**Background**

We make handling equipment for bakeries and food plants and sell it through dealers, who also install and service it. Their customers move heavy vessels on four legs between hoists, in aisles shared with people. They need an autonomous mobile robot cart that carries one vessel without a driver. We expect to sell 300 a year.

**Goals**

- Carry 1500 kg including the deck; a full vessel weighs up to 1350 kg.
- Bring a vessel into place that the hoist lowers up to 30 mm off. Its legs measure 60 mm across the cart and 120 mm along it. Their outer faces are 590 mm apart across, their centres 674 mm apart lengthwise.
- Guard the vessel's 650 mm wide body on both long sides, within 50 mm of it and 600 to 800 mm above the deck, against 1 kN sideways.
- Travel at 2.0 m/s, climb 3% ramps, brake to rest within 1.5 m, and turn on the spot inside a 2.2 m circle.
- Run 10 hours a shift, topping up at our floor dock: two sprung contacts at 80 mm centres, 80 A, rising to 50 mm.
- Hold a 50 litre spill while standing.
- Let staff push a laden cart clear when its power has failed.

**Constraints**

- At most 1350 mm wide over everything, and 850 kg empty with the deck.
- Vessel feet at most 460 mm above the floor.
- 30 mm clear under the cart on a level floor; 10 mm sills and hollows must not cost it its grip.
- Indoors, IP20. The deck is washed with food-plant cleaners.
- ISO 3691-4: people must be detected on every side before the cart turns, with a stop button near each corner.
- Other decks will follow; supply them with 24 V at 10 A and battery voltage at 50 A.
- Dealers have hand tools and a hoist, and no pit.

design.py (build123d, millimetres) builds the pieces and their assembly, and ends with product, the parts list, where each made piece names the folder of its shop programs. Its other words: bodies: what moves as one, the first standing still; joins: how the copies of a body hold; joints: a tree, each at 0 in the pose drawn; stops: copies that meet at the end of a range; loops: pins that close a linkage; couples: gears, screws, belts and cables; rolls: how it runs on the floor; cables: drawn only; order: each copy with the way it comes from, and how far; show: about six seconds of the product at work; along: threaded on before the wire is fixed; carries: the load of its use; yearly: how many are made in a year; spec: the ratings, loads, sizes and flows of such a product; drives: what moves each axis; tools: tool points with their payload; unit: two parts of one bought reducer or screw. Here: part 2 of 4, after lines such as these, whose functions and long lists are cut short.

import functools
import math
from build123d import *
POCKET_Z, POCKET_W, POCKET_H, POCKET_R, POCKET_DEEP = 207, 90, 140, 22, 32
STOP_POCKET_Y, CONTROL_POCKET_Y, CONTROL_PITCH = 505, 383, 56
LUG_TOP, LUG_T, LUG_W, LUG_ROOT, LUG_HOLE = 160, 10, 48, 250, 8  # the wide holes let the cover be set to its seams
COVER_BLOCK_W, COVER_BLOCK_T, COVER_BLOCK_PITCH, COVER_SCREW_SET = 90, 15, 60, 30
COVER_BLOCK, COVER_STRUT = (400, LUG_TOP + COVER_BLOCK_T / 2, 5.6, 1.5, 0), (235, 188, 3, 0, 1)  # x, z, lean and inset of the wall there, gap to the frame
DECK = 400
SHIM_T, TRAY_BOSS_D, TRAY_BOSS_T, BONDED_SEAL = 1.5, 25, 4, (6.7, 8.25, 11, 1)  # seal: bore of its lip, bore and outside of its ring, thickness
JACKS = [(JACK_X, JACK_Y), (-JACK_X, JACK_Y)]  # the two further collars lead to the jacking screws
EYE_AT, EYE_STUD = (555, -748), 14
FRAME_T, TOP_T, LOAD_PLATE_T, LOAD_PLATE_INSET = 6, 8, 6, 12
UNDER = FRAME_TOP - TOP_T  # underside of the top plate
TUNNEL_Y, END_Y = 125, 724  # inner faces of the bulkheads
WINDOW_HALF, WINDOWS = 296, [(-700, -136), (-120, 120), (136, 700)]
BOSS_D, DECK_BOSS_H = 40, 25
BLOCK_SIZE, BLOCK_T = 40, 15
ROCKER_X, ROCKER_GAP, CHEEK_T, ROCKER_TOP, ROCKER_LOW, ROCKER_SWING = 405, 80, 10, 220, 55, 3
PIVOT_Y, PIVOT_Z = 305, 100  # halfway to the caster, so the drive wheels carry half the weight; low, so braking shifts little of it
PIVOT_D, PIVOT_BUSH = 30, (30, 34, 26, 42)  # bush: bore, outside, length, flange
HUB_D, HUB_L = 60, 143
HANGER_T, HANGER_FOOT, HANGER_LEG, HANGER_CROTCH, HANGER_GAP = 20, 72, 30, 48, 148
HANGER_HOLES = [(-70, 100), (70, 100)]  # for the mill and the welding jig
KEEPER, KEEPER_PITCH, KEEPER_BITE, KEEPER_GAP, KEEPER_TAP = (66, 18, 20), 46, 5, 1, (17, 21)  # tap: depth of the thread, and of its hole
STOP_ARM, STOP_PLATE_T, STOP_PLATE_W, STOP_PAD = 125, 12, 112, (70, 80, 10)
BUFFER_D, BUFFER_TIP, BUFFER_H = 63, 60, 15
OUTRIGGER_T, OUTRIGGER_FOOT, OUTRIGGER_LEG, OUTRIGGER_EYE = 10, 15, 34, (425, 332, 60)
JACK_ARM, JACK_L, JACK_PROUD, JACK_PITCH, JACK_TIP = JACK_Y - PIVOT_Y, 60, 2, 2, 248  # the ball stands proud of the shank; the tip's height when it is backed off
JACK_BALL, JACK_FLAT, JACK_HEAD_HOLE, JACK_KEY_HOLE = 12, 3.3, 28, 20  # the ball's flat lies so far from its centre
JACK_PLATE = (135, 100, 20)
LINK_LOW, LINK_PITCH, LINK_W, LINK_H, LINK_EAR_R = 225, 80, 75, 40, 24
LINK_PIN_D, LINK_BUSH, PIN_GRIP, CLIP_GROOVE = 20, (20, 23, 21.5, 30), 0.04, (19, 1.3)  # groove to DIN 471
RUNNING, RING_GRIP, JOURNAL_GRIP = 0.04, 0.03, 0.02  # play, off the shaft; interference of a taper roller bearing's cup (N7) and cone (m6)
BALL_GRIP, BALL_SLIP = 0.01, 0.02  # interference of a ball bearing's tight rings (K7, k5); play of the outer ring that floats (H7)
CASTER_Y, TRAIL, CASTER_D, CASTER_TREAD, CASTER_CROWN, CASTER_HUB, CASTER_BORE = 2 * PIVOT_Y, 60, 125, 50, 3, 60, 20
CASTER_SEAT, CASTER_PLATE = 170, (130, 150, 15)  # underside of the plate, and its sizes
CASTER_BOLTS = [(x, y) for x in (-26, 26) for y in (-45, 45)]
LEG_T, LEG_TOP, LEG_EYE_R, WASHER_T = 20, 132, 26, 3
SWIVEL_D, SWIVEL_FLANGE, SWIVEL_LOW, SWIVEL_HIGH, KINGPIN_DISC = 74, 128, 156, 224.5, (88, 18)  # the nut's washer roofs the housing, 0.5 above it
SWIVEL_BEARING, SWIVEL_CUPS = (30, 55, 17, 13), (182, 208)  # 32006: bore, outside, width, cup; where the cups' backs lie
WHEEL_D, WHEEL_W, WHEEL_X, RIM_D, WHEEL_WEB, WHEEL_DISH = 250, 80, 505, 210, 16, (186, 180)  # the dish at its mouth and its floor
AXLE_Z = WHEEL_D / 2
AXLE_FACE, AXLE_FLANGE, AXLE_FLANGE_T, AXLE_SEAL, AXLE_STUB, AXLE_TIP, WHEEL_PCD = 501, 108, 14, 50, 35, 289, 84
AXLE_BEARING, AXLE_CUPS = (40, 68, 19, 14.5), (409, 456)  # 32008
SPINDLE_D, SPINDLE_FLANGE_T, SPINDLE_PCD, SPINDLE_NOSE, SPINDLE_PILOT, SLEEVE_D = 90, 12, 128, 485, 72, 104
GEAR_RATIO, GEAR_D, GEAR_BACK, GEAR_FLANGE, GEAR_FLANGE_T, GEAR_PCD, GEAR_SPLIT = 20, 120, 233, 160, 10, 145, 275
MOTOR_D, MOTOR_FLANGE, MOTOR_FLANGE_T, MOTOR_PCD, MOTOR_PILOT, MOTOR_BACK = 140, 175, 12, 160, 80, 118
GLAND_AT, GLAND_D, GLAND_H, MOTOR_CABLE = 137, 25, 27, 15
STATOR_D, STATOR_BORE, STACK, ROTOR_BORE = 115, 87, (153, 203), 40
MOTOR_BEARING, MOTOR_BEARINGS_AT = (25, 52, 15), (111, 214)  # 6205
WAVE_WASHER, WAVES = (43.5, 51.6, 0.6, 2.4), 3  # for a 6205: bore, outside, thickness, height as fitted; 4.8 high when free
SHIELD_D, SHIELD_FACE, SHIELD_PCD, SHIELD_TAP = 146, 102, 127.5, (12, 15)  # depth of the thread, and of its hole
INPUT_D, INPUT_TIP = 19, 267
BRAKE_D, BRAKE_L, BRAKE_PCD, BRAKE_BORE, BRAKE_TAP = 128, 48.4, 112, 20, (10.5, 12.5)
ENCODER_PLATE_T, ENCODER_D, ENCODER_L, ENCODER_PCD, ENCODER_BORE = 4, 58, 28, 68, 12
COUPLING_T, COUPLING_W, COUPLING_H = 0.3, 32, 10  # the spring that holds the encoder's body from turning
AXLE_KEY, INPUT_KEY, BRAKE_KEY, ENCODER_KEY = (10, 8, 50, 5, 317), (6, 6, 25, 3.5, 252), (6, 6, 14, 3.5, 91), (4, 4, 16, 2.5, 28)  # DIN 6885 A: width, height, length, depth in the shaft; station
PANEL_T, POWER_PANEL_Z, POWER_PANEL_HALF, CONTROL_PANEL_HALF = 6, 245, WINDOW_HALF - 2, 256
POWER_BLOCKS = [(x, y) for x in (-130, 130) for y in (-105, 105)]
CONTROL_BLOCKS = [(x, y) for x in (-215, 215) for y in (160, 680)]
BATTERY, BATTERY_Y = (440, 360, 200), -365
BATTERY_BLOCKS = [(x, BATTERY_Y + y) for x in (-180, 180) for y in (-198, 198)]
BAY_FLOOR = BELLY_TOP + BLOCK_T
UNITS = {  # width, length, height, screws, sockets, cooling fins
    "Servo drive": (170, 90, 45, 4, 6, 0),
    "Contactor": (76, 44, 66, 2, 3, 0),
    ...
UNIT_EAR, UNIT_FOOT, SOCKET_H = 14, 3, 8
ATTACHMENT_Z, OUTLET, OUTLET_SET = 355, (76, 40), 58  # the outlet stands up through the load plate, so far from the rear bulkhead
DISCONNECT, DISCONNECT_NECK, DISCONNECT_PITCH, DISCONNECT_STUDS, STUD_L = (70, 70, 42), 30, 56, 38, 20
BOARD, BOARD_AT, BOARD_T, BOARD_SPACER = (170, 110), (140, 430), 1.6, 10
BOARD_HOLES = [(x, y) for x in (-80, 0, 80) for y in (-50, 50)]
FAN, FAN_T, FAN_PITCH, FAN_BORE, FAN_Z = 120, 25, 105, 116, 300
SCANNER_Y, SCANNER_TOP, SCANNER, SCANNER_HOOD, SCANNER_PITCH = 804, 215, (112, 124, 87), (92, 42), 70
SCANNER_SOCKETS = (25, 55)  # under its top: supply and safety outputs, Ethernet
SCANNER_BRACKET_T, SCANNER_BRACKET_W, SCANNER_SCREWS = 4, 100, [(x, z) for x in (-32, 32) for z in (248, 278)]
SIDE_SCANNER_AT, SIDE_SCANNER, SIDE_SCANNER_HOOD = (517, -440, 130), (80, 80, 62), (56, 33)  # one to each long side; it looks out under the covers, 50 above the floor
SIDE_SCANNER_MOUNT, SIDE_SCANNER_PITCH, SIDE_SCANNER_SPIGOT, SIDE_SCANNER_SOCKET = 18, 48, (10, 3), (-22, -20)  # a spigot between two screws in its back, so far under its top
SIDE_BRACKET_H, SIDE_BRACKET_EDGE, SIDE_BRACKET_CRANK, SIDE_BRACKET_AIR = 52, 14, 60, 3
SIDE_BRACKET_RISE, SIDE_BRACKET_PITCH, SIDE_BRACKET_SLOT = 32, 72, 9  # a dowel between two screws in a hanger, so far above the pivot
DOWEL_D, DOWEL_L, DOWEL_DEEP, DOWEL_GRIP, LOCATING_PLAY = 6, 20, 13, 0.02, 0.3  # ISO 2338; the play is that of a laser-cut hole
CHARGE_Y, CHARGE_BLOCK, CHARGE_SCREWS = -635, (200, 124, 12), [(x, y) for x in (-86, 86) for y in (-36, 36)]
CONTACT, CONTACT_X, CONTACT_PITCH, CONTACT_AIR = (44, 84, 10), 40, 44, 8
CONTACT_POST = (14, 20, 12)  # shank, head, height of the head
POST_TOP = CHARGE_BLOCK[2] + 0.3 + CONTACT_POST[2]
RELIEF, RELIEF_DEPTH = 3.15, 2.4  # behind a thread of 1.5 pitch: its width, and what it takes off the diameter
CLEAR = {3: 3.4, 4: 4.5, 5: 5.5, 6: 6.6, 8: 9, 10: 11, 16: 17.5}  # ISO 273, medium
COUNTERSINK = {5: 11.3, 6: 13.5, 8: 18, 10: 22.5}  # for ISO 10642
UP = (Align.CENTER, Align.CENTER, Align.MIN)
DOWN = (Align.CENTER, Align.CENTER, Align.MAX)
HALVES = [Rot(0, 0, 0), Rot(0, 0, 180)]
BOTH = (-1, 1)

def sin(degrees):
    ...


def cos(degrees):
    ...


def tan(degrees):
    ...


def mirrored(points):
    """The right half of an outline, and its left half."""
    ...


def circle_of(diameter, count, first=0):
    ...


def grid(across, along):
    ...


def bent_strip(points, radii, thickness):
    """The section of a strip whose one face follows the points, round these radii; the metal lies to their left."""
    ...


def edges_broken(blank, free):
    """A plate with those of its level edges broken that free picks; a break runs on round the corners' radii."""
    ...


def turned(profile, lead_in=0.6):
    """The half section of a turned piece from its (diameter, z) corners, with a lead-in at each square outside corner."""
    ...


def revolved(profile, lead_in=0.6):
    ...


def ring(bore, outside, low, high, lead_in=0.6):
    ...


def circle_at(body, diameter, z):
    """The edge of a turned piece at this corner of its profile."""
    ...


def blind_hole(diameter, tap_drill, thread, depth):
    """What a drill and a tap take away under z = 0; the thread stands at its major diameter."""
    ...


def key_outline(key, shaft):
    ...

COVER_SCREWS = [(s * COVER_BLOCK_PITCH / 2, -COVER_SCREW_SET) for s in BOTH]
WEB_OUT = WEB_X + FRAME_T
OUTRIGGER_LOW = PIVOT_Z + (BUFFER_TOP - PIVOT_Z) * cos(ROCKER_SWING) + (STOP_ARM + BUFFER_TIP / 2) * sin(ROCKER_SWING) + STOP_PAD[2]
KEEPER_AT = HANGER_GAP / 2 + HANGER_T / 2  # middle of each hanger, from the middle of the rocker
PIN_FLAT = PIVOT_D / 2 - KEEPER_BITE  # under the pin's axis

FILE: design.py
KEEPER_SCREWS = [(s * KEEPER_PITCH / 2, 0) for s in BOTH]
SIDE_BRACKET_DOWEL, SIDE_BRACKET_SCREWS = (0, SIDE_BRACKET_RISE), [(s * SIDE_BRACKET_PITCH / 2, SIDE_BRACKET_RISE) for s in BOTH]


def hanger_blank(saddle):
    foot, knee, top, half = KEEPER_GAP - PIN_FLAT, OUTRIGGER_LOW - PIVOT_Z, UNDER - PIVOT_Z, STOP_ARM - OUTRIGGER_T / 2
    crotch, mouth = (HANGER_FOOT / 3, HANGER_CROTCH), PIVOT_D / 2 + 1
    with BuildPart(mode=Mode.PRIVATE) as blank:
        with BuildSketch() as side:
            Polygon(*mirrored([(HANGER_FOOT / 2, foot), (half, knee), (half, top), (half - HANGER_LEG, top), (half - HANGER_LEG, knee + 10), crotch]), align=None)
            fillet([v for v in side.vertices() if round(v.Y) == HANGER_CROTCH], 20)
            with Locations((0, -saddle / 2)):
                SlotCenterToCenter(saddle, saddle, rotation=90, mode=Mode.SUBTRACT)
            Polygon((-mouth, foot), (mouth, foot), (0, foot + mouth), align=None, mode=Mode.SUBTRACT)
        extrude(amount=HANGER_T / 2, both=True)
    return blank.part


def make_hanger():
    """Rests on the pivot pin with an open saddle, milled before welding; a jig bar through the four saddles of an axis lines them up."""
    with BuildPart() as hanger:
        add(hanger_blank(PIVOT_D))
        with Locations(*HANGER_HOLES):
            Hole(CLEAR[6] / 2)
        with Locations(*SIDE_BRACKET_SCREWS):  # any hanger can take a side scanner, on either face
            Hole(6 / 2)  # M6
        with Locations(SIDE_BRACKET_DOWEL):
            Hole((DOWEL_D - DOWEL_GRIP) / 2)
        with Locations(*[Pos(x, KEEPER_GAP - PIN_FLAT) * Rot(90, 0, 0) for x, _ in KEEPER_SCREWS]):
            add(blind_hole(6, 5, *KEEPER_TAP), mode=Mode.SUBTRACT)  # M6
    return hanger.part


def make_deck_boss():
    return ring(16, BOSS_D, -DECK_BOSS_H, 0)  # M16; also the lifting points


def make_jack_plate():
    """Welded into the corner of a web and an outrigger, which take the jack's thrust."""
    (width, length, thickness), near = JACK_PLATE, PIVOT_Y + STOP_ARM + OUTRIGGER_T / 2
    with BuildPart() as plate:
        with BuildSketch() as top:
            with Locations((WEB_OUT, near)):
                Rectangle(width, length, align=(Align.MIN, Align.MIN))
            chamfer(top.vertices().group_by(Axis.X)[-1].sort_by(Axis.Y)[-1], length / 2)
            with Locations(JACKS[0]):
                Circle(16 / 2, mode=Mode.SUBTRACT)  # M16
        extrude(amount=thickness / 2, both=True)
    return plate.part


def make_cover_lug():
    """A shelf on an end bulkhead, for a block of the end cover; its screws go in from below."""
    back = -END_Y - FRAME_T
    with BuildPart() as lug:
        with BuildSketch() as top:
            with Locations((LUG_ROOT, back)):
                Rectangle(COVER_BLOCK[0] + COVER_BLOCK_W / 2 + 5 - LUG_ROOT, LUG_W, align=(Align.MIN, Align.MAX))
            fillet(top.vertices().group_by(Axis.Y)[0], 8)
            with Locations((COVER_BLOCK[0], back)), Locations(*COVER_SCREWS):
                Circle(LUG_HOLE / 2, mode=Mode.SUBTRACT)
        extrude(amount=LUG_T / 2, both=True)
    return lug.part


DISCONNECT_SCREWS = grid(DISCONNECT_PITCH, DISCONNECT_PITCH)


def make_switch_plate():
    """Hangs from the top plate behind the switch pocket; the disconnect slides up into its slot, and stays when the cover comes off."""
    half = PIVOT_Y + STOP_ARM - OUTRIGGER_T / 2 - CONTROL_POCKET_Y
    with BuildPart() as plate:
        with BuildSketch() as face:
            with Locations((0, -half)):
                Rectangle(2 * half, UNDER - POCKET_Z + half, align=(Align.CENTER, Align.MIN))
                SlotCenterToCenter(2 * half, DISCONNECT_NECK + 1, rotation=90, mode=Mode.SUBTRACT)
            fillet(face.vertices().group_by(Axis.Y)[0], 4)
        extrude(amount=-FRAME_T)
        with Locations(*DISCONNECT_SCREWS):
            CounterSinkHole(CLEAR[5] / 2, COUNTERSINK[5] / 2, counter_sink_angle=90)
    return plate.part


def make_mounting_block():
    with BuildPart() as block:
        with BuildSketch():
            Rectangle(BLOCK_SIZE, BLOCK_SIZE)
            Circle(8 / 2, mode=Mode.SUBTRACT)  # M8
        extrude(amount=BLOCK_T)
    return block.part


# Rockers


CHEEK_IN, CHEEK_OUT = ROCKER_X - ROCKER_GAP / 2 - CHEEK_T, ROCKER_X + ROCKER_GAP / 2 + CHEEK_T
LINK_HIGH = LINK_LOW + LINK_PITCH
CASTER_PLATE_TOP = CASTER_SEAT + CASTER_PLATE[2]
STOP_PLATE_ENDS = (-STOP_ARM - BUFFER_D / 2 - 4, JACK_ARM + 25)  # from the pivot


def cheek_outline(inner_end, ear):
    """One side of a rocker, with its caster toward +x; inner_end runs from the upper edge to the lower one."""
    reach, (near, far), hump = CASTER_PLATE[1] / 2, (PIVOT_Y + end for end in STOP_PLATE_ENDS), ROCKER_TOP + 15
    with BuildSketch(mode=Mode.PRIVATE) as blank:
        Polygon((near - 4, ROCKER_TOP), *inner_end, (PIVOT_Y - HUB_D / 2, ROCKER_LOW), (PIVOT_Y + HUB_D / 2, ROCKER_LOW), (CASTER_Y - reach, CASTER_PLATE_TOP), (CASTER_Y + reach - 10, CASTER_PLATE_TOP),
                (CASTER_Y + reach - 10, CASTER_PLATE_TOP + 20), (CASTER_Y - reach + 30, hump), (far + 4 + hump - ROCKER_TOP, hump), (far + 4, ROCKER_TOP), align=None)
        with Locations((0, ear)):
            Circle(LINK_EAR_R)
            Circle(LINK_PIN_D / 2, mode=Mode.SUBTRACT)  # H7, reamed after welding
        with Locations((PIVOT_Y, PIVOT_Z)):
            Circle(HUB_D / 2 + 0.2, mode=Mode.SUBTRACT)
        with Locations((PIVOT_Y + 80, 165)):
            Circle(30, mode=Mode.SUBTRACT)
    return blank.sketch


def free_on_cheek(edge):
    """The lower outline and the lightening holes; the other holes take screws, a pin or a welded tube."""
    if edge.is_closed:
        return edge.arc_center.X > SLEEVE_D and edge.arc_center.Y > AXLE_Z
    return min((edge @ 0).Y, (edge @ 1).Y) < CASTER_SEAT


SPINDLE_SCREWS, GEARBOX_SCREWS = circle_of(SPINDLE_PCD, 4, 45), circle_of(GEAR_PCD, 4)


def drive_cheek_blank():
    boss = GEAR_FLANGE / 2 + 6
    with BuildPart() as cheek:
        with BuildSketch():
            add(cheek_outline([(0, LINK_LOW + LINK_EAR_R - 2), (-LINK_EAR_R + 2, LINK_LOW), (-45, AXLE_Z + 60), (0, AXLE_Z - boss + 2)], LINK_LOW))
            with Locations((0, AXLE_Z)):
                Circle(boss)
                Circle(SLEEVE_D / 2 + 0.2, mode=Mode.SUBTRACT)
                with Locations(*SPINDLE_SCREWS):
                    Circle(10 / 2, mode=Mode.SUBTRACT)  # M10; the face round them is masked from the powder
            with Locations((172, 135)):
                SlotOverall(150, 90, mode=Mode.SUBTRACT)
        extrude(amount=CHEEK_T)
    return cheek.part


def make_drive_cheek():
    return edges_broken(drive_cheek_blank(), free_on_cheek)


def idler_cheek_blank():
    with BuildPart() as cheek:
        with BuildSketch():
            add(cheek_outline([(13, LINK_HIGH + 19), (0, LINK_HIGH - 16), (175, 90)], LINK_HIGH))  # the lower edge clears the drive cheek's ear with the buffers pressed home
            with Locations((PIVOT_Y - 85, 150)):
                Circle(35, mode=Mode.SUBTRACT)
        extrude(amount=CHEEK_T)
    return cheek.part


def make_idler_cheek():
    return edges_broken(idler_cheek_blank(), free_on_cheek)


def make_pivot_hub():
    return ring(PIVOT_BUSH[1], HUB_D, -HUB_L / 2, HUB_L / 2, 1)  # H7, bored after welding


SLEEVE_L = CHEEK_OUT - CHEEK_IN - 2


def make_spindle_sleeve():
    """Welded between the drive cheeks, just short of their outer faces; the spindle's load rests in its bore."""
    return ring(SPINDLE_D, SLEEVE_D, -SLEEVE_L / 2, SLEEVE_L / 2, 1)  # H7, bored after welding


def make_stop_plate():
    near, far = STOP_PLATE_ENDS
    with BuildPart() as plate:
        with BuildSketch():
            with Locations((0, near)):
                RectangleRounded(STOP_PLATE_W, far - near, 6, align=(Align.CENTER, Align.MIN))
            SlotOverall(2 * STOP_ARM - BUFFER_D - 30, ROCKER_GAP - 20, rotation=90, mode=Mode.SUBTRACT)
            with Locations((0, -STOP_ARM), (0, STOP_ARM)):
                Circle(10 / 2, mode=Mode.SUBTRACT)  # M10
        extrude(amount=STOP_PLATE_T)
    return plate.part


def make_caster_plate():
    with BuildPart() as plate:
        with BuildSketch():
            RectangleRounded(*CASTER_PLATE[:2], 10)
            Circle(SWIVEL_D / 2 + 0.5, mode=Mode.SUBTRACT)
            with Locations(*CASTER_BOLTS):
                Circle(CLEAR[10] / 2, mode=Mode.SUBTRACT)
        extrude(amount=CASTER_PLATE[2])
    return plate.part


PIN_END, PIN_SHOULDER = HANGER_GAP / 2 + HANGER_T - 1, KEEPER_AT - KEEPER[1] / 2 - 0.3


def make_pivot_pin():
    with BuildPart() as pin:
        add(ring(0, PIVOT_D - RUNNING, -PIN_END, PIN_END, 1))
        with Locations(*[(0, -PIN_FLAT, s * (PIN_SHOULDER + HANGER_T / 2)) for s in BOTH]):  # the keepers hold it by these flats, endwise and against turning
            Box(PIVOT_D, PIVOT_D, HANGER_T, align=(Align.CENTER, Align.MAX, Align.CENTER), mode=Mode.SUBTRACT)
    return pin.part


def make_keeper():
    """Draws a pivot pin up into its saddle; it stays clear of the hanger, so that the screws clamp the pin."""
    with BuildPart() as keeper:
        Box(*KEEPER, align=UP)
        with Locations(*KEEPER_SCREWS):
            Hole(CLEAR[6] / 2)
    return keeper.part


def make_link():
    with BuildPart() as link:
        with BuildSketch():
            with Locations((0, LINK_PITCH / 2)):
                Rectangle(LINK_H, LINK_PITCH + LINK_H)
            with Locations((0, 0), (0, LINK_PITCH)):
                Circle(LINK_BUSH[1] / 2, mode=Mode.SUBTRACT)  # H7
        extrude(amount=LINK_W / 2, both=True)
        chamfer(link.edges().filter_by(GeomType.CIRCLE).group_by(Axis.Z)[-1], 0.6)
        chamfer(link.edges().filter_by(GeomType.CIRCLE).group_by(Axis.Z)[0], 0.6)
    return link.part


CLIP_AT = CHEEK_IN - CHEEK_OUT - 1.8  # the groove's far wall, from under the head


def make_link_pin():
    groove, width = CLIP_GROOVE
    seat, shank, tip = LINK_PIN_D + PIN_GRIP, LINK_PIN_D - RUNNING, CLIP_AT - 4  # tight in the outer cheek, so that it turns only in its bushes
    return revolved([(0, 4), (28, 4), (28, 0), (seat, 0), (seat, -CHEEK_T), (shank, -CHEEK_T - 0.5), (shank, CLIP_AT + width), (groove, CLIP_AT + width), (groove, CLIP_AT), (shank, CLIP_AT), (shank, tip), (0, tip)])


# Casters, with z as the height above the floor; their bearings are packed with grease


KINGPIN_SHOULDER, KINGPIN_NUT = SWIVEL_CUPS[0] - SWIVEL_BEARING[2], SWIVEL_CUPS[1] + SWIVEL_BEARING[2]
KINGPIN_TOP = KINGPIN_NUT + 32
CASTER_SPAN = LEG_T / 2 + CASTER_HUB  # to the outer end of each hub
CASTER_AXLE_END = CASTER_SPAN + 25


def make_swivel_housing():
    seat, (low, high) = SWIVEL_BEARING[1] - RING_GRIP, SWIVEL_CUPS
    with BuildPart() as housing:
        revolve(turned([(seat, SWIVEL_LOW), (SWIVEL_FLANGE, SWIVEL_LOW), (SWIVEL_FLANGE, CASTER_SEAT), (SWIVEL_D, CASTER_SEAT), (SWIVEL_D, SWIVEL_HIGH),
                        (seat, SWIVEL_HIGH), (seat, high), (seat - 6, high), (seat - 6, low), (seat, low)]), Axis.Z)
        with Locations(*[(x, y, CASTER_SEAT) for x, y in CASTER_BOLTS]):
            Hole(10 / 2, CASTER_SEAT - SWIVEL_LOW)  # M10
    return housing.part


def make_kingpin():
    journal, disc, step = SWIVEL_BEARING[0] + JOURNAL_GRIP, LEG_TOP + KINGPIN_DISC[1], KINGPIN_NUT - 2
    return revolved([(0, LEG_TOP), (KINGPIN_DISC[0], LEG_TOP), (KINGPIN_DISC[0], disc), (40, disc), (40, KINGPIN_SHOULDER), (journal, KINGPIN_SHOULDER), (journal, step), (20, step), (20, KINGPIN_TOP), (0, KINGPIN_TOP)])  # M20


def make_caster_leg():
    with BuildPart() as leg:
        with BuildSketch():
            Polygon((-38, LEG_TOP), (-TRAIL - LEG_EYE_R + 1, CASTER_D / 2 + 6), (-TRAIL + 17, CASTER_D / 2 - 19), (38, LEG_TOP - 15), (38, LEG_TOP), align=None)
            with Locations((-TRAIL, CASTER_D / 2)):
                Circle(LEG_EYE_R)
                Circle(CASTER_BORE / 2, mode=Mode.SUBTRACT)  # H7, reamed after welding
        extrude(amount=LEG_T / 2, both=True)
    return leg.part


def make_caster_axle():
    step = CASTER_SPAN - 1
    half = [(CASTER_BORE - RUNNING, step), (16, step), (16, CASTER_AXLE_END), (0, CASTER_AXLE_END)]  # M16
    return revolved([(d, -z) for d, z in half[::-1]] + half)


# Drive, with z as the station along the axle and y upward; the spindle is packed with grease


AXLE_NUT, AXLE_SHOULDER = AXLE_CUPS[0] - AXLE_BEARING[2], AXLE_CUPS[1] + AXLE_BEARING[2]
AXLE_THREAD = (AXLE_NUT - 14, AXLE_NUT - 1)
BRAKE_BACK = SHIELD_FACE - BRAKE_L
SPRING_SEAT = MOTOR_BEARINGS_AT[0] - WAVE_WASHER[3]
GEAR_FACE = CHEEK_IN - SPINDLE_FLANGE_T
COUPLING_FOOT = BRAKE_BACK - ENCODER_PLATE_T
ENCODER_FACE = COUPLING_FOOT - COUPLING_H
BRAKE_SCREWS, SHIELD_SCREWS = circle_of(BRAKE_PCD, 3, 90), circle_of(SHIELD_PCD, 4, 45)
ROTOR_KEYS = {"Input key": (INPUT_KEY, INPUT_D), "Brake key": (BRAKE_KEY, BRAKE_BORE), "Encoder key": (ENCODER_KEY, ENCODER_BORE)}
ENCODER_BACK = ENCODER_FACE - ENCODER_L
ROTOR_TAIL, ENCODER_COLLAR = ENCODER_BACK + 1, ENCODER_FACE + COUPLING_H / 2


def make_wheel_hub():
    mouth, floor = WHEEL_DISH
    near, far, web = WHEEL_X - WHEEL_W / 2, WHEEL_X + WHEEL_W / 2, AXLE_FACE + WHEEL_WEB
    with BuildPart() as hub:
        revolve(turned([(AXLE_SEAL, AXLE_FACE), (floor, AXLE_FACE), (mouth, near), (RIM_D, near), (RIM_D, far), (mouth, far), (floor, web), (AXLE_SEAL, web)]), Axis.Z)
        fillet([circle_at(hub, floor, z) for z in (AXLE_FACE, web)], 4)
        with Locations(*[(x, y, web) for x, y in circle_of(WHEEL_PCD, 6)]):
            Hole(CLEAR[10] / 2, WHEEL_WEB)
    return hub.part


def make_tyre():
    """Polyurethane of 93 Shore A, moulded on its hub."""
    with BuildPart() as tyre:
        with BuildSketch(Plane.XZ) as half:
            with Locations(((WHEEL_D + RIM_D) / 4, WHEEL_X)):
                Rectangle((WHEEL_D - RIM_D) / 2, WHEEL_W - 2)
            fillet(half.vertices().group_by(Axis.X)[-1], 4)
        revolve(axis=Axis.Z)
    return tyre.part

def make_axle():
    thread, journal, flange, pilot = AXLE_BEARING[0], AXLE_BEARING[0] + JOURNAL_GRIP, AXLE_FACE - AXLE_FLANGE_T, AXLE_SEAL - RUNNING
    stub, (start, end) = AXLE_STUB - RUNNING, AXLE_THREAD  # M40 x 1.5
    with BuildPart() as axle:
        revolve(turned([(0, AXLE_TIP), (stub, AXLE_TIP), (stub, start), (thread, start), (thread, end), (thread - RELIEF_DEPTH, end), (thread - RELIEF_DEPTH, end + RELIEF), (journal, end + RELIEF),
                        (journal, AXLE_SHOULDER), (AXLE_SEAL, AXLE_SHOULDER), (AXLE_SEAL, flange), (AXLE_FLANGE, flange), (AXLE_FLANGE, AXLE_FACE), (pilot, AXLE_FACE), (pilot, AXLE_FACE + 10), (0, AXLE_FACE + 10)]), Axis.Z)
        extrude(key_outline(AXLE_KEY, AXLE_STUB), amount=AXLE_KEY[1], mode=Mode.SUBTRACT)
        with Locations(*[(x, y, AXLE_FACE) for x, y in circle_of(WHEEL_PCD, 6)]):
            Hole(10 / 2, AXLE_FLANGE_T)  # M10
    return axle.part


def make_spindle_housing():
    """Fits the rocker's sleeve. The gearbox is centred in it and screwed to its flange, so no weld lies between gearbox and axle."""
    seat, (inner, outer), body = AXLE_BEARING[1] - RING_GRIP, AXLE_CUPS, SPINDLE_D - RUNNING
    with BuildPart() as housing:
        revolve(turned([(SPINDLE_PILOT, GEAR_FACE), (GEAR_FLANGE, GEAR_FACE), (GEAR_FLANGE, CHEEK_IN), (body, CHEEK_IN), (body, SPINDLE_NOSE),
                        (SPINDLE_PILOT, SPINDLE_NOSE), (SPINDLE_PILOT, SPINDLE_NOSE - 8.5), (seat, SPINDLE_NOSE - 8.5), (seat, outer), (seat - 7, outer), (seat - 7, inner), (seat, inner),
                        (seat, GEAR_FACE + 9), (SPINDLE_PILOT, GEAR_FACE + 9)]), Axis.Z)
        with Locations(*[Pos(x, y, GEAR_FACE) * Rot(180, 0, 0) for x, y in SPINDLE_SCREWS]):
            CounterSinkHole(CLEAR[10] / 2, COUNTERSINK[10] / 2, SPINDLE_FLANGE_T, 90)
        with Locations(*[(x, y, CHEEK_IN) for x, y in GEARBOX_SCREWS]):
            Hole(8 / 2, SPINDLE_FLANGE_T)  # M8
    return housing.part


def make_motor_housing():
    seat, wall, flange, nose = MOTOR_BEARING[1] - BALL_GRIP, MOTOR_BEARINGS_AT[1], GEAR_BACK - MOTOR_FLANGE_T, GEAR_BACK + 4
    stator, pilot, shoulder = STATOR_D + 0.05, MOTOR_PILOT - RUNNING, wall + MOTOR_BEARING[2]
    with BuildPart() as housing:
        revolve(turned([(44, nose), (pilot, nose), (pilot, GEAR_BACK), (MOTOR_FLANGE, GEAR_BACK), (MOTOR_FLANGE, flange), (MOTOR_D, flange), (MOTOR_D, MOTOR_BACK), (stator, MOTOR_BACK),
                        (stator, STACK[1]), (STATOR_D - 5, STACK[1]), (STATOR_D - 5, wall), (seat, wall), (seat, shoulder), (44, shoulder)]), Axis.Z)
        with Locations(*[(x, y, GEAR_BACK) for x, y in circle_of(MOTOR_PCD, 4, 45)]):
            Hole(CLEAR[8] / 2, MOTOR_FLANGE_T)
        with Locations(*[Pos(x, y, MOTOR_BACK) * Rot(180, 0, 0) for x, y in SHIELD_SCREWS]):
            add(blind_hole(5, 4.2, *SHIELD_TAP), mode=Mode.SUBTRACT)  # M5
        with Locations(Pos(0, MOTOR_D / 2, GLAND_AT) * Rot(90, 0, 0)):
            Cylinder(GLAND_D / 2, MOTOR_D / 4, mode=Mode.SUBTRACT)  # M25 x 1.5
    return housing.part


def make_end_shield():
    """Carries the rear bearing, which floats on a wave washer; the brake's disc rubs on its outer face, which is masked from the zinc."""
    seat, floor, spigot = MOTOR_BEARING[1] + BALL_SLIP, SPRING_SEAT, MOTOR_BACK + 5
    boss = MOTOR_BEARINGS_AT[0] + MOTOR_BEARING[2]
    with BuildPart() as shield:
        revolve(turned([(44, SHIELD_FACE), (SHIELD_D, SHIELD_FACE), (SHIELD_D, MOTOR_BACK), (STATOR_D, MOTOR_BACK), (STATOR_D, spigot), (70, spigot), (70, boss), (seat, boss), (seat, floor), (44, floor)]), Axis.Z)
        with Locations(*[Pos(x, y, SHIELD_FACE) * Rot(180, 0, 0) for x, y in SHIELD_SCREWS]):
            CounterSinkHole(CLEAR[5] / 2, COUNTERSINK[5] / 2, MOTOR_BACK - SHIELD_FACE, 90)
        with Locations(*[Pos(x, y, SHIELD_FACE) * Rot(180, 0, 0) for x, y in BRAKE_SCREWS]):
            add(blind_hole(6, 5, *BRAKE_TAP), mode=Mode.SUBTRACT)  # M6
    return shield.part


def make_rotor_shaft():
    journal, (rear, front), width, seat = MOTOR_BEARING[0] + BALL_GRIP, MOTOR_BEARINGS_AT, MOTOR_BEARING[2], ROTOR_BORE - 0.03
    tail, brake, nose = (bore - RUNNING for bore in (ENCODER_BORE, BRAKE_BORE, INPUT_D))
    with BuildPart() as shaft:
        revolve(turned([(0, ROTOR_TAIL), (tail, ROTOR_TAIL), (tail, BRAKE_BACK + 5), (brake, BRAKE_BACK + 5), (brake, rear - 1), (journal, rear - 1), (journal, rear + width),
                        (31, rear + width), (31, STACK[0] - 2), (seat, STACK[0] - 2), (seat, STACK[1]), (46, STACK[1]), (46, STACK[1] + 5), (31, STACK[1] + 5), (31, front), (journal, front),
                        (journal, front + width + 2), (nose, front + width + 2), (nose, INPUT_TIP), (0, INPUT_TIP)]), Axis.Z)
        for key, size in ROTOR_KEYS.values():
            extrude(key_outline(key, size), amount=key[1], mode=Mode.SUBTRACT)
    return shaft.part


def make_encoder_plate():
    with BuildPart() as plate:
        with BuildSketch():
            Circle(BRAKE_D / 2 + 2)
            Circle(12, mode=Mode.SUBTRACT)
            with Locations(*BRAKE_SCREWS):
                Circle(CLEAR[6] / 2, mode=Mode.SUBTRACT)
            with Locations(*circle_of(ENCODER_PCD, 2)):
                Circle(3 / 2, mode=Mode.SUBTRACT)  # M3
        extrude(amount=ENCODER_PLATE_T)
    return plate.part


# Electrics


POWER_TOP, CONTROL_TOP = POWER_PANEL_Z + PANEL_T, BAY_FLOOR + PANEL_T
BATTERY_TOP = BAY_FLOOR + BATTERY[2]
UNIT_PLACES = {
    "Servo drive": [half * Pos(218, 0, POWER_TOP) * Rot(0, 0, 90) for half in HALVES],
    "Contactor": [Pos(x, 45, POWER_TOP) * Rot(0, 0, 90) for x in (-45, 45)],
    "Precharge unit": [Pos(0, -40, POWER_TOP)],
    "Branch fuses": [Pos(0, -92, POWER_TOP)],
    "Fuse holder": [Pos(-60, BATTERY_Y, BATTERY_TOP) * Rot(0, 0, -90)],
    "Computer": [Pos(-130, 580, CONTROL_TOP)],
    "Safety controller": [Pos(140, 285, CONTROL_TOP)],
    "Radio": [Pos(-160, 430, CONTROL_TOP)],
    "Converter": [Pos(-160, 290, CONTROL_TOP)],
    "Inertial unit": [Pos(0, 195, CONTROL_TOP)],
    "Sounder": [Pos(70, 600, CONTROL_TOP)],
    "Attachment socket": [Pos(0, END_Y, ATTACHMENT_Z) * Rot(90, 0, 0)],
}
POWER_UNITS = ["Servo drive", "Contactor", "Precharge unit", "Branch fuses"]
CONTROL_UNITS = ["Computer", "Safety controller", "Radio", "Converter", "Inertial unit", "Sounder"]
MOTOR_SLOT_X, MOTOR_SLOT = POWER_BLOCKS[-1][0], (72, 130, 20)
BATTERY_PORTS = {"plus": (-60, 150), "minus": (60, 0), "charge plus": (120, -140), "charge minus": (-120, -140), "charge cable": (170, -140), "data": (150, 100)}


def unit_holes(name):
    width, length, _, screws, _, _ = UNITS[name]
    return grid(width + UNIT_EAR, length - 20) if screws == 4 else circle_of(width + UNIT_EAR, 2)


def unit_sockets(name):
    width, length, _, _, count, fins = UNITS[name]
    rows = [-length / 2 + 12] if fins else [-20, 20, 0] if count > 9 else [0]
    across = min(count, 10)
    return [((k + 0.5) * width / across - width / 2, y) for y in rows for k in range(across)][:count]


def unit_screws(names):
    return [place * Pos(x, y, UNIT_FOOT) for name in names for place in UNIT_PLACES[name] for x, y in unit_holes(name)]


def make_power_panel():
    """Spreads the heat of the servo drives, and shuts the bay above it off from the motors."""
    with BuildPart() as panel:
        with BuildSketch():
            RectangleRounded(2 * POWER_PANEL_HALF, 2 * WINDOWS[1][1] - 4, 6)
            with Locations((-MOTOR_SLOT_X, 0), (MOTOR_SLOT_X, 0)):  # the motors' leads rise here
                RectangleRounded(*MOTOR_SLOT, mode=Mode.SUBTRACT)
            with Locations(*POWER_BLOCKS):
                Circle(CLEAR[8] / 2, mode=Mode.SUBTRACT)
            with Locations(*[(p.position.X, p.position.Y) for p in unit_screws(POWER_UNITS)]):
                Circle(4 / 2, mode=Mode.SUBTRACT)  # M4
        extrude(amount=PANEL_T)
    return panel.part


def make_control_panel():
    near, far = WINDOWS[2]
    with BuildPart() as panel:
        with BuildSketch():
            with Locations((0, (near + far) / 2)):
                RectangleRounded(2 * CONTROL_PANEL_HALF, far - near - 8, 10)
            with Locations(*CONTROL_BLOCKS):
                Circle(CLEAR[8] / 2, mode=Mode.SUBTRACT)
            with Locations(*[(p.position.X, p.position.Y) for p in unit_screws(CONTROL_UNITS)]):
                Circle(4 / 2, mode=Mode.SUBTRACT)  # M4
            with Locations(BOARD_AT), Locations(*BOARD_HOLES):
                Circle(3 / 2, mode=Mode.SUBTRACT)  # M3
        extrude(amount=PANEL_T)
    return panel.part


def make_interface_board():
    with BuildPart() as board:
        with BuildSketch():
            Rectangle(*BOARD)
            with Locations(*BOARD_HOLES):
                Circle(3.2 / 2, mode=Mode.SUBTRACT)
        extrude(amount=BOARD_T)
    return board.part


def make_scanner_bracket():
    back, top = -END_Y - FRAME_T, max(z for _, z in SCANNER_SCREWS) + 14
    with BuildPart() as bracket:
        section = bent_strip([(-SCANNER_Y - SCANNER_PITCH / 2 - 14, SCANNER_TOP), (back, SCANNER_TOP), (back, top)], [2 * SCANNER_BRACKET_T], SCANNER_BRACKET_T)
        extrude(Plane.YZ * section, amount=SCANNER_BRACKET_W / 2, both=True)
        with Locations((0, -SCANNER_Y, SCANNER_TOP)), GridLocations(SCANNER_PITCH, SCANNER_PITCH, 2, 2):
            Cylinder(CLEAR[5] / 2, 4 * SCANNER_BRACKET_T, mode=Mode.SUBTRACT)
        with BuildSketch(Plane.XZ.offset(-back)):  # slots, to set the scan plane
            with Locations(*SCANNER_SCREWS):
                SlotOverall(12, CLEAR[6], rotation=90)
        extrude(amount=SCANNER_BRACKET_T, mode=Mode.SUBTRACT)
    return bracket.part


HANGER_FACE = Plane.YZ.offset(ROCKER_X + HANGER_GAP / 2 + HANGER_T).location * Pos(-PIVOT_Y, PIVOT_Z)
SIDE_SCANNER_BACK = Pos(-SIDE_SCANNER[0] / 2, 0, -SIDE_SCANNER_MOUNT) * Rot(0, -90, 0)
SIDE_SCANNER_SCREWS = [(0, s * SIDE_SCANNER_PITCH / 2) for s in BOTH]


def make_side_scanner_bracket():
    """The right one, in place: cranked inward from a hanger, so that the hood clears the side cover's lip. Its bends are upright, and can't tilt the scan plane."""
    t, (x, y, _), top = SCANNER_BRACKET_T, SIDE_SCANNER_AT, PIVOT_Z + SIDE_BRACKET_RISE + SIDE_BRACKET_EDGE
    outer, inner = HANGER_FACE.position.X, x - SIDE_SCANNER[0] / 2 - t
    heel = y + SIDE_SCANNER[1] / 2 + 3 * t * tan(SIDE_BRACKET_CRANK / 2)
    knee = heel + (outer - inner) / tan(SIDE_BRACKET_CRANK)
    root, tip = SIDE_BRACKET_PITCH / 2 + SIDE_BRACKET_EDGE - PIVOT_Y, y - SIDE_SCANNER_PITCH / 2 - SIDE_BRACKET_EDGE
    with BuildPart() as bracket:
        section = bent_strip([(outer, root), (outer, knee), (inner, heel), (inner, tip)], [2 * t, 3 * t], t)
        extrude(Pos(0, 0, top) * section, amount=SIDE_BRACKET_H, dir=(0, 0, -1))
        with BuildSketch(HANGER_FACE):
            with Locations((0, -PIVOT_D / 2)):  # the pivot pin drops out past it
                SlotCenterToCenter(PIVOT_D, PIVOT_D + 2 * SIDE_BRACKET_AIR, rotation=90)
            with Locations(SIDE_BRACKET_DOWEL):
                Circle((DOWEL_D + LOCATING_PLAY) / 2)
            with Locations(*SIDE_BRACKET_SCREWS):  # slots, to level the scan plane about the dowel
                SlotOverall(SIDE_BRACKET_SLOT, CLEAR[6], rotation=90)
        extrude(amount=t, mode=Mode.SUBTRACT)
        with BuildSketch(Pos(SIDE_SCANNER_AT) * SIDE_SCANNER_BACK):
            Circle((SIDE_SCANNER_SPIGOT[0] + LOCATING_PLAY) / 2)
            with Locations(*SIDE_SCANNER_SCREWS):
                Circle(CLEAR[5] / 2)
        extrude(amount=t, mode=Mode.SUBTRACT)
    return bracket.part


CONTACT_SCREWS = grid(2 * CONTACT_X, CONTACT_PITCH)


def contact_blank(thickness):
    with BuildPart() as block:
        with BuildSketch():
            RectangleRounded(*CHARGE_BLOCK[:2], 8)
            with Locations(*CHARGE_SCREWS):
                Circle(CLEAR[6] / 2, mode=Mode.SUBTRACT)
            with Locations(*CONTACT_SCREWS):
                Circle(CONTACT_POST[0] / 2 + 0.25, mode=Mode.SUBTRACT)
        extrude(amount=thickness)
    return block.part


def make_contact_block():
    """Faced to its thickness, so that the posts always stand proud of it and bear on the contacts."""
    return contact_blank(CHARGE_BLOCK[2])


def make_charge_contact():
    with BuildPart() as contact:
        with BuildSketch():
            RectangleRounded(*CONTACT[:2], 8)
        extrude(amount=CONTACT[2])
        with Locations((0, 0, CONTACT[2])), GridLocations(0, CONTACT_PITCH, 1, 2):
            CounterSinkHole(CLEAR[8] / 2, COUNTERSINK[8] / 2, counter_sink_angle=90)
    return contact.part


def make_contact_post():
    """Carries the current and the clamp through the block, so that no plastic lies in the joint."""
    shank, head, height = CONTACT_POST
    return revolved([(CLEAR[8], 0), (shank, 0), (shank, POST_TOP - height), (head, POST_TOP - height), (head, POST_TOP), (CLEAR[8], POST_TOP)])


# Bought: fasteners


KEY_SIZE = {3: 2.5, 4: 3, 5: 4, 6: 5, 8: 6, 10: 8, 16: 14}
CAP_HEAD = {3: 5.5, 4: 7, 5: 8.5, 6: 10, 8: 13, 10: 16, 16: 24}
FLATS = {6: 10, 8: 13, 10: 16, 16: 24, 20: 30, 25: 32}


def screw(head, d, length, top, key, deep):
    with BuildPart() as body:
        revolve(turned([(0, top), *head, (d, 0.6 - length), (d - 1.2, -length), (0, -length)], 0), Axis.Z)
        with BuildSketch(Plane.XY.offset(top)):
            RegularPolygon(key / 2, 6, major_radius=False)
        extrude(amount=-deep, mode=Mode.SUBTRACT)
    return body.part


@functools.cache
def make_cap_screw(d, length):
    return screw([(CAP_HEAD[d] - 0.2 * d, d), (CAP_HEAD[d], 0.9 * d), (CAP_HEAD[d], 0), (d, 0)], d, length, d, KEY_SIZE[d], 0.55 * d)


@functools.cache
def make_countersunk_screw(d, length):
    return screw([(2.24 * d, 0), (d, -0.62 * d)], d, length, 0, round(0.78 * KEY_SIZE[d]), 0.4 * d)


def make_button_screw(length):
    return screw([(5, 3.3), (8, 2.3), (9.5, 1.3), (10.5, 0.5), (10.5, 0), (6, 0)], 6, length, 3.3, 4, 2)


def make_set_screw(d, length):
    return screw([(d, 0)], d, length, 0, d / 2, 0.6 * d)


def make_jacking_screw():
    with BuildPart() as body:
        add(make_cap_screw(16, JACK_L))
        with Locations((0, 0, JACK_FLAT - JACK_PROUD - JACK_L)):
            Sphere(JACK_BALL / 2 + 0.05, mode=Mode.SUBTRACT)
    return body.part


def make_jack_ball():
    """Swivels in the screw's tip, so that its flat lies flush on the tilting stop plate."""
    with BuildPart() as ball:
        Sphere(JACK_BALL / 2)
        split(bisect_by=Plane.XY.offset(-JACK_FLAT), keep=Keep.TOP)
    return ball.part


@functools.cache
def make_hex_bolt(d, length):
    with BuildPart() as bolt:
        with BuildSketch():
            RegularPolygon(FLATS[d] / 2, 6, major_radius=False)
        extrude(amount=round(0.66 * d, 1))
        add(revolved([(0, 0), (d, 0), (d, 0.6 - length), (d - 1.2, -length), (0, -length)], 0))
    return bolt.part


@functools.cache
def make_nut(d, height, collar=0):
    with BuildPart() as nut:
        with BuildSketch():
            RegularPolygon(FLATS[d] / 2, 6, major_radius=False)
        extrude(amount=height)
        if collar:
            with Locations((0, 0, height)):
                Cone(0.47 * FLATS[d], 0.4 * FLATS[d], collar, align=UP)
        Hole(d / 2)
    return nut.part


def make_washer(bore, outside, thickness):
    return ring(bore, outside, 0, thickness, 0)


def make_dowel():
    return ring(0, DOWEL_D, 0, DOWEL_L)


def make_bonded_seal_ring():
    return make_washer(*BONDED_SEAL[1:])


def make_bonded_seal_lip():
    bore, web, _, thickness = BONDED_SEAL
    half = [(bore, 0.2), (bore + 0.4, 0.65), (bore + 0.8, 0.65), (web, 0.5)]
    return revolved([(d, thickness / 2 + s * z) for s in BOTH for d, z in half[::s]], 0)


def make_key(key):
    with BuildPart() as body:
        with BuildSketch():
            SlotOverall(key[2], key[0])
        extrude(amount=key[1])
    return body.part


def make_circlip():
    with BuildPart() as clip:
        with BuildSketch():
            with Locations((0, 0.5)):
                Circle(11.6)
            with Locations((0, -10.5)):
                RectangleRounded(11.6, 5, 1)
            Circle(CLIP_GROOVE[0] / 2, mode=Mode.SUBTRACT)
            Rectangle(3.6, 20, align=(Align.CENTER, Align.MAX), mode=Mode.SUBTRACT)
            with Locations((-3.8, -11), (3.8, -11)):
                Circle(1, mode=Mode.SUBTRACT)
        extrude(amount=1.2)
    return clip.part


def make_bearing_nut():
    """Locked by its nylon ring, so that a tubular socket alone sets it inside the spindle."""
    with BuildPart() as nut:
        revolve(turned([(40, 0), (50, 0), (56, -1.5), (56, -8), (49, -8), (49, -12), (40, -12)], 0), Axis.Z)
        with PolarLocations(28, 4):
            Box(6, 7, 30, mode=Mode.SUBTRACT)
    return nut.part


def make_eye_bolt():
    with BuildPart() as bolt:
        add(revolved([(0, -EYE_STUD), (6, -EYE_STUD), (6, 0), (15, 0), (15, 4), (0, 4)], 0))
        with Locations(Pos(0, 0, 13) * Rot(90, 0, 0)):
            Torus(9, 2.5)
    return bolt.part


# Bought: bearings, seals and wheels


def make_bush(size):
    bore, outside, length, flange = size
    wall = (outside - bore) / 2
    return revolved([(bore, wall), (flange, wall), (flange, 0), (outside, 0), (outside, wall - length + 1), (outside - 0.7, wall - length), (bore, wall - length)], 0)


def raceway(size):
    """A taper roller bearing's outer raceway: its diameters at the cup's back and front."""
    bore, outside, _, cup = size
    return outside - 4 - cup / 2, outside - 4


def make_taper_cup(size):
    back, front = raceway(size)
    return revolved([(back, 0), (size[1], 0), (size[1], size[3]), (front, size[3])], 0.8)


def make_taper_cone(size):
    bore, _, width, cup = size
    back, front = raceway(size)
    return revolved([(bore, 0), (bore + 7, 0), (bore + 7, 2), (back + 0.92, 2), (front - 0.08, cup), (front - 2, width - 2.5), (bore + 13, width - 2.5), (bore + 13, width), (bore, width)], 0.8)


def make_ball_bearing_inner():
    return revolved([(MOTOR_BEARING[0], 0), (33.6, 0), (33.6, MOTOR_BEARING[2]), (MOTOR_BEARING[0], MOTOR_BEARING[2])])


def make_ball_bearing_outer():
    _, outside, width = MOTOR_BEARING
    return revolved([(33.7, 0.5), (44, 0.5), (44, 0), (outside, 0), (outside, width), (44, width), (44, width - 0.5), (33.7, width - 0.5)])


def make_wave_washer():
    bore, outside, thickness, height = WAVE_WASHER
    rims = [Edge.make_spline([(d / 2 * cos(a), d / 2 * sin(a), (height - thickness) * (1 + cos(WAVES * a)) / 2) for a in range(0, 360, 10)], periodic=True) for d in (bore, outside)]
    with BuildPart() as washer:
        extrude(Face.make_surface_from_curves(*rims), amount=thickness, dir=(0, 0, 1))
    return washer.part


def make_shaft_seal(shaft, outside, width):
    return revolved([(shaft + 2, 0), (outside, 0), (outside, width), (outside - 3, width), (outside - 3, 2), (shaft + 5, 2), (shaft + 5, width - 1), (shaft, width - 1), (shaft, width - 2.5)])


def make_caster_wheel_centre():
    rim, tread, hub = CASTER_D - 20, CASTER_TREAD / 2, CASTER_HUB / 2 - 0.5
    half = [(rim, tread), (rim - 11, tread), (rim - 11, 3), (57, 3), (57, hub), (47, hub), (47, hub - 14), (43, hub - 14)]
    return revolved([(d, -z) for d, z in half[::-1]] + half, 0)


def make_caster_wheel_tread():
    """Crowned, so that it scrubs little when the caster swings round."""
    rim, edge, half = CASTER_D / 2 - 10, CASTER_D / 2 - CASTER_CROWN, CASTER_TREAD / 2
    with BuildPart() as tread:
        with BuildSketch(Plane.XZ) as section:
            with BuildLine():
                Polyline((edge, half), (rim, half), (rim, -half), (edge, -half))
                ThreePointArc((edge, -half), (CASTER_D / 2, 0), (edge, half))
            make_face()
            fillet(section.vertices().group_by(Axis.X)[-1], 3)
        revolve(axis=Axis.Z)
    return tread.part


def make_caster_wheel_bearings():
    hub = CASTER_HUB / 2
    half = [(25, hub - 14.4), (46.94, hub - 14.4), (46.94, hub - 0.8), (28, hub - 0.8), (28, hub), (CASTER_BORE, hub)]
    return revolved([(d, -z) for d, z in half[::-1]] + half, 0)


def make_buffer_foot():
    return revolved([(0, -STOP_PLATE_T), (10, -STOP_PLATE_T), (10, 0), (BUFFER_D, 0), (BUFFER_D, 2), (0, 2)], 0)


def make_buffer_pad():
    return revolved([(0, 2), (BUFFER_D, 2), (BUFFER_TIP, BUFFER_H), (0, BUFFER_H)], 0)


def make_grommet(bore, hole, flange, plate):
    lip = 2
    return revolved([(bore, -lip), (flange, -lip), (flange, 0), (hole, 0), (hole, plate), (flange, plate), (flange, plate + lip), (bore, plate + lip)])


# Bought: the drive's units, at their stations


def keyed_bore(body, key, shaft, low, high):
    with BuildPart() as hub:
        add(body)
        with Locations((0, 0, low)):
            Cylinder(shaft / 2, high - low, align=UP, mode=Mode.SUBTRACT)
            Box(key[0], shaft / 2 + key[1] - key[3] + 0.3, high - low, align=(Align.CENTER, Align.MIN, Align.MIN), mode=Mode.SUBTRACT)
    return hub.part


def make_gearbox_case():
    flange, pilot, nose = GEAR_FACE - GEAR_FLANGE_T, SPINDLE_PILOT - RUNNING, GEAR_FACE + 7
    with BuildPart() as case:
        with BuildSketch(Plane.XY.offset(GEAR_BACK)):
            RectangleRounded(GEAR_D + 10, GEAR_D + 10, 9)
            with Locations(*circle_of(MOTOR_PCD, 4, 45)):
                Circle(8 / 2, mode=Mode.SUBTRACT)  # M8
        extrude(amount=16)
        revolve(turned([(0, GEAR_BACK + 16), (GEAR_D, GEAR_BACK + 16), (GEAR_D, flange), (GEAR_FLANGE, flange), (GEAR_FLANGE, GEAR_FACE), (pilot, GEAR_FACE), (pilot, nose), (0, nose)]), Axis.Z)
        revolve(turned([(0, GEAR_BACK), (MOTOR_PILOT, GEAR_BACK), (MOTOR_PILOT, GEAR_BACK + 5), (30.1, GEAR_BACK + 5), (30.1, GEAR_BACK + 10), (56.1, GEAR_BACK + 10), (56.1, nose - 5), (50.1, nose - 5), (50.1, nose), (0, nose)], 0), Axis.Z, mode=Mode.SUBTRACT)
        with Locations(*[(x, y, GEAR_FACE) for x, y in GEARBOX_SCREWS]):
            Hole(CLEAR[8] / 2, GEAR_FLANGE_T)
    return case.part


def make_gearbox_output():
    nose = GEAR_FACE + 7
    return keyed_bore(revolved([(0, GEAR_SPLIT), (56, GEAR_SPLIT), (56, nose - 5.1), (50, nose - 5.1), (50, nose), (0, nose)]), AXLE_KEY, AXLE_STUB, AXLE_TIP - 2, nose)


def make_gearbox_input():
    face = GEAR_BACK + 5
    return keyed_bore(revolved([(0, face), (30, face), (30, face + 5.1), (56, face + 5.1), (56, GEAR_SPLIT - 0.1), (0, GEAR_SPLIT - 0.1)]), INPUT_KEY, INPUT_D, face, INPUT_TIP + 2)


def make_stator_stack():
    return ring(STATOR_BORE, STATOR_D, *STACK)


def make_stator_winding():
    return ring(STATOR_BORE + 2, STATOR_D - 7, 0, 6.5, 2)


def make_rotor():
    return ring(ROTOR_BORE, STATOR_BORE - 1.2, *STACK)


def make_motor_gland():
    with BuildPart() as gland:
        add(revolved([(MOTOR_CABLE, -8), (GLAND_D, -8), (GLAND_D, 0), (27, 0), (27, GLAND_H - 4), (21, GLAND_H), (MOTOR_CABLE, GLAND_H)], 0))
        for start in (0, 13):
            with BuildSketch(Plane.XY.offset(start)):
                RegularPolygon(29 / 2, 6, major_radius=False)
                Circle(GLAND_D / 2, mode=Mode.SUBTRACT)
            extrude(amount=6.5)
    return gland.part


def make_brake_body():
    """Coil, armature plate and the three sleeves that set the air gap."""
    with BuildPart() as body:
        plate = SHIELD_FACE - 9.2
        revolve(turned([(35, plate), (BRAKE_D - 1, plate), (BRAKE_D - 1, plate - 7), (BRAKE_D, plate - 7), (BRAKE_D, BRAKE_BACK), (80, BRAKE_BACK), (80, BRAKE_BACK + 0.8), (35, BRAKE_BACK + 0.8)]), Axis.Z)
        with Locations(*[(x, y, SHIELD_FACE) for x, y in BRAKE_SCREWS]):
            Cylinder(5, 10, align=DOWN)
            Hole(6.4 / 2)
    return body.part


def make_brake_disc():
    face = SHIELD_FACE - 0.1
    disc = revolved([(0, face), (100, face), (100, face - 9), (34, face - 9), (34, face - 20), (0, face - 20)])
    return keyed_bore(disc, BRAKE_KEY, BRAKE_BORE, face - 20, face)


def make_encoder_body():
    with BuildPart() as body:
        add(ring(20.1, ENCODER_D, ENCODER_BACK, ENCODER_FACE))
        with Locations(Pos(0, ENCODER_D / 2 + 10, ENCODER_BACK + 11) * Rot(90, 0, 0)):
            Cylinder(6, 14, align=UP)  # M12 socket
    return body.part


def make_encoder_coupling():
    """Riveted to the body; it gives way to run-out and growth. Its slits are left out"""
    leg, foot = ENCODER_D / 2 - 1, ENCODER_PCD / 2 + 5
    with BuildPart() as spring:
        half = [(leg, ENCODER_FACE), (leg, COUPLING_FOOT - COUPLING_T), (foot, COUPLING_FOOT - COUPLING_T)]
        extrude(Plane.XZ * bent_strip([(-x, z) for x, z in half[::-1]] + half, [1] * 4, COUPLING_T), amount=COUPLING_W / 2, both=True)
        with Locations((0, 0, COUPLING_FOOT)):
            Hole(13)
            with Locations(*circle_of(ENCODER_PCD, 2)):
                Hole(CLEAR[3] / 2)
    return spring.part


def make_encoder_hub():
    face, collar = COUPLING_FOOT - 0.5, ENCODER_FACE + 0.5
    with BuildPart() as hub:
        add(keyed_bore(revolved([(0, ENCODER_BACK), (20, ENCODER_BACK), (20, collar), (24, collar), (24, face), (0, face)]), ENCODER_KEY, ENCODER_BORE, ENCODER_BACK, face))
        with Locations(Pos(0, 0, ENCODER_COLLAR) * Rot(90, 0, 0)):
            Cylinder(4 / 2, 12, align=UP, mode=Mode.SUBTRACT)  # M4
    return hub.part


# Bought: electrics


@functools.cache
def make_unit(name):
    """A boxed unit on a foot plate, with its sockets or terminals on top."""
    width, length, height, _, _, fins = UNITS[name]
    with BuildPart() as unit:
        with BuildSketch():
            RectangleRounded(width + 2 * UNIT_EAR, length, 4)
            with Locations(*unit_holes(name)):
                Circle(CLEAR[4] / 2, mode=Mode.SUBTRACT)
        extrude(amount=UNIT_FOOT)
        with BuildSketch():
            RectangleRounded(width, length, 4)
        extrude(amount=height)
        with Locations(*[(x, y, height) for x, y in unit_sockets(name)]):
            Cylinder(7, SOCKET_H, align=UP)
        if fins:
            with Locations((0, 12, height)), GridLocations(0, (length - 30) / fins, 1, fins):
                Box(width, 7, 20, mode=Mode.SUBTRACT)
    return unit.part


def make_attachment_socket():
    """Hangs on the rear bulkhead, with y upward."""
    with BuildPart() as socket:
        add(make_unit("Attachment socket"))
        mouth = Plane((0, DECK - 1 - ATTACHMENT_Z, OUTLET_SET), x_dir=(1, 0, 0), z_dir=(0, 1, 0))
        with BuildSketch(mouth):
            RectangleRounded(*OUTLET, 6)
        extrude(amount=ATTACHMENT_Z - DECK)
        with BuildSketch(mouth):  # sleeves for power and signals
            with GridLocations(50, 0, 2, 1):
                Circle(4.5)
            with GridLocations(8, 10, 4, 3):
                Circle(1.5)
        extrude(amount=-16, mode=Mode.SUBTRACT)
    return socket.part


BATTERY_THREADS = [(p.position.X, p.position.Y - BATTERY_Y) for p in unit_screws(["Fuse holder"])]


def make_battery():
    width, length, height = BATTERY
    with BuildPart() as pack:
        with BuildSketch():
            RectangleRounded(width, length + 70, 6)
            with Locations(*[(x, y - BATTERY_Y) for x, y in BATTERY_BLOCKS]):
                Circle(CLEAR[8] / 2, mode=Mode.SUBTRACT)
        extrude(amount=PANEL_T)
        with BuildSketch():
            RectangleRounded(width, length, 6)
        extrude(amount=height)
        with Locations(*[(x, y, height) for x, y in BATTERY_PORTS.values()]):
            Cylinder(11, SOCKET_H, align=UP)
        with Locations(*[(s * (width / 2 - 20), 0, height) for s in BOTH]):  # lifting handles
            Box(10, 120, 28, align=UP)
            Box(10, 100, 20, align=UP, mode=Mode.SUBTRACT)
        with Locations(*[(x, y, height) for x, y in BATTERY_THREADS]):
            Hole(4 / 2, 10)  # M4
    return pack.part


# Bare ring terminal 25 mm2, M8, from its data sheet
CABLE_HOLE = 8.4  # hole in the palm
CABLE_B = 14  # palm width
CABLE_T = 2  # palm thickness
CABLE_L = 34  # length overall
CABLE_TUBE = 9  # tube diameter
CABLE_INNER = 7  # tube bore
CABLE_BARREL = 13  # tube length for the crimp

def make_cable_lug():
    end = CABLE_L - CABLE_B / 2
    with BuildPart() as lug:
        with BuildSketch():
            Circle(CABLE_B / 2)
            with Locations((CABLE_B / 4, 0)):
                Rectangle(CABLE_B / 2 + 0.2, CABLE_B)
            Circle(CABLE_HOLE / 2, mode=Mode.SUBTRACT)
        extrude(amount=CABLE_T)
        with BuildSketch(Plane.YZ.offset(CABLE_B / 2)):  # the flat palm opens into the tube
            with Locations((0, CABLE_T / 2)):
                RectangleRounded(CABLE_B, CABLE_T, 0.2 * CABLE_T)
        with BuildSketch(Plane.YZ.offset(end - CABLE_BARREL)):
            with Locations((0, CABLE_TUBE / 2)):
                RectangleRounded(CABLE_TUBE, CABLE_TUBE, CABLE_TUBE / 2 - 0.02)  # as good as round
        loft()
        with BuildSketch(Plane.YZ.offset(end - CABLE_BARREL)):
            with Locations((0, CABLE_TUBE / 2)):
                Circle(CABLE_TUBE / 2)
        extrude(amount=CABLE_BARREL)
        with BuildSketch(Plane.YZ.offset(end)):
            with Locations((0, CABLE_TUBE / 2)):
                Circle(CABLE_INNER / 2)
        extrude(amount=-CABLE_BARREL, mode=Mode.SUBTRACT)
        with Locations((end - CABLE_BARREL + 1.3, 0, CABLE_TUBE)):
            Cylinder(0.8, CABLE_TUBE, mode=Mode.SUBTRACT)  # to see that the wire is home
    return lug.part


def make_slot_liner():
    with BuildPart() as liner:
        for grow, low, high in ((4, -2, 0), (0, 0, PANEL_T), (4, PANEL_T, PANEL_T + 2)):
            with BuildSketch(Plane.XY.offset(low)):
                RectangleRounded(MOTOR_SLOT[0] + 2 * grow, MOTOR_SLOT[1] + 2 * grow, MOTOR_SLOT[2] + grow)
                RectangleRounded(MOTOR_SLOT[0] - 6, MOTOR_SLOT[1] - 6, MOTOR_SLOT[2] - 3, mode=Mode.SUBTRACT)
            extrude(amount=high - low)
    return liner.part


def make_scanner_body():
    with BuildPart() as body:
        with BuildSketch() as top:
            Rectangle(*SCANNER[:2])
            fillet(top.vertices().group_by(Axis.Y)[0], 20)
        extrude(amount=-SCANNER[2])
        with GridLocations(SCANNER_PITCH, SCANNER_PITCH, 2, 2):
            Hole(5 / 2, 10)  # M5
        with Locations(*[Pos(-SCANNER[0] / 2, 0, -z) * Rot(0, -90, 0) for z in SCANNER_SOCKETS]):
            Cylinder(7, SOCKET_H, align=UP)
    return body.part


def hood(body_height, d, height):
    low = -body_height - height
    return revolved([(0, -body_height), (d + 10, -body_height), (d - 10, low + 6), (d, low + 6), (d, low), (0, low)])


def make_scanner_hood():
    return hood(SCANNER[2], *SCANNER_HOOD)


def make_side_scanner_body():
    """Upside down, and looking toward +x."""
    with BuildPart() as body:
        with BuildSketch() as top:
            Rectangle(*SIDE_SCANNER[:2])
            fillet(top.vertices().group_by(Axis.X)[-1], 30)
        extrude(amount=-SIDE_SCANNER[2])
        with Locations(SIDE_SCANNER_BACK):
            add(ring(0, SIDE_SCANNER_SPIGOT[0], -SIDE_SCANNER_SPIGOT[1], SIDE_SCANNER_SPIGOT[1]))
            with Locations(*SIDE_SCANNER_SCREWS):
                Hole(5 / 2, 10)  # M5
        with Locations(SIDE_SCANNER_SOCKET):
            Cylinder(7, SOCKET_H, align=UP)
    return body.part


def make_side_scanner_hood():
    return hood(SIDE_SCANNER[2], *SIDE_SCANNER_HOOD)


def make_fan():
    with BuildPart() as fan:
        with BuildSketch():
            RectangleRounded(FAN, FAN, 6)
            Circle(FAN_BORE / 2, mode=Mode.SUBTRACT)
            with GridLocations(FAN_PITCH, FAN_PITCH, 2, 2):
                Circle(4.3 / 2, mode=Mode.SUBTRACT)
        extrude(amount=FAN_T)
        Cylinder(21, FAN_T - 1, align=UP)
        for angle in (45, 135):  # struts
            Box(FAN_BORE + 4, 4, 3, rotation=(0, 0, angle), align=UP)
        with Locations((0, 0, 14)), PolarLocations(36, 7):
            Box(36, 26, 1.5, rotation=(35, 0, 0))
    return fan.part


BARREL = [(22, 0), (22, -13), (0, -13)]  # M22 x 1.5, through the pocket's floor


def make_stop_body():
    return revolved([(0, 11), (29.5, 11), (29.5, 0), *BARREL], 1)


def make_stop_head():
    with BuildPart() as head:
        with Locations((0, 0, 20)):
            Cylinder(20, 19, align=UP)
        fillet(head.edges().group_by(Axis.Z)[-1], 9.5)
        with Locations((0, 0, 11)):
            Cylinder(9, 10, align=UP)
    return head.part


def make_push_button():
    return revolved([(0, 11), (22.5, 11), (22.5, 9), (24, 9), (24, 11), (29.5, 11), (29.5, 0), *BARREL])
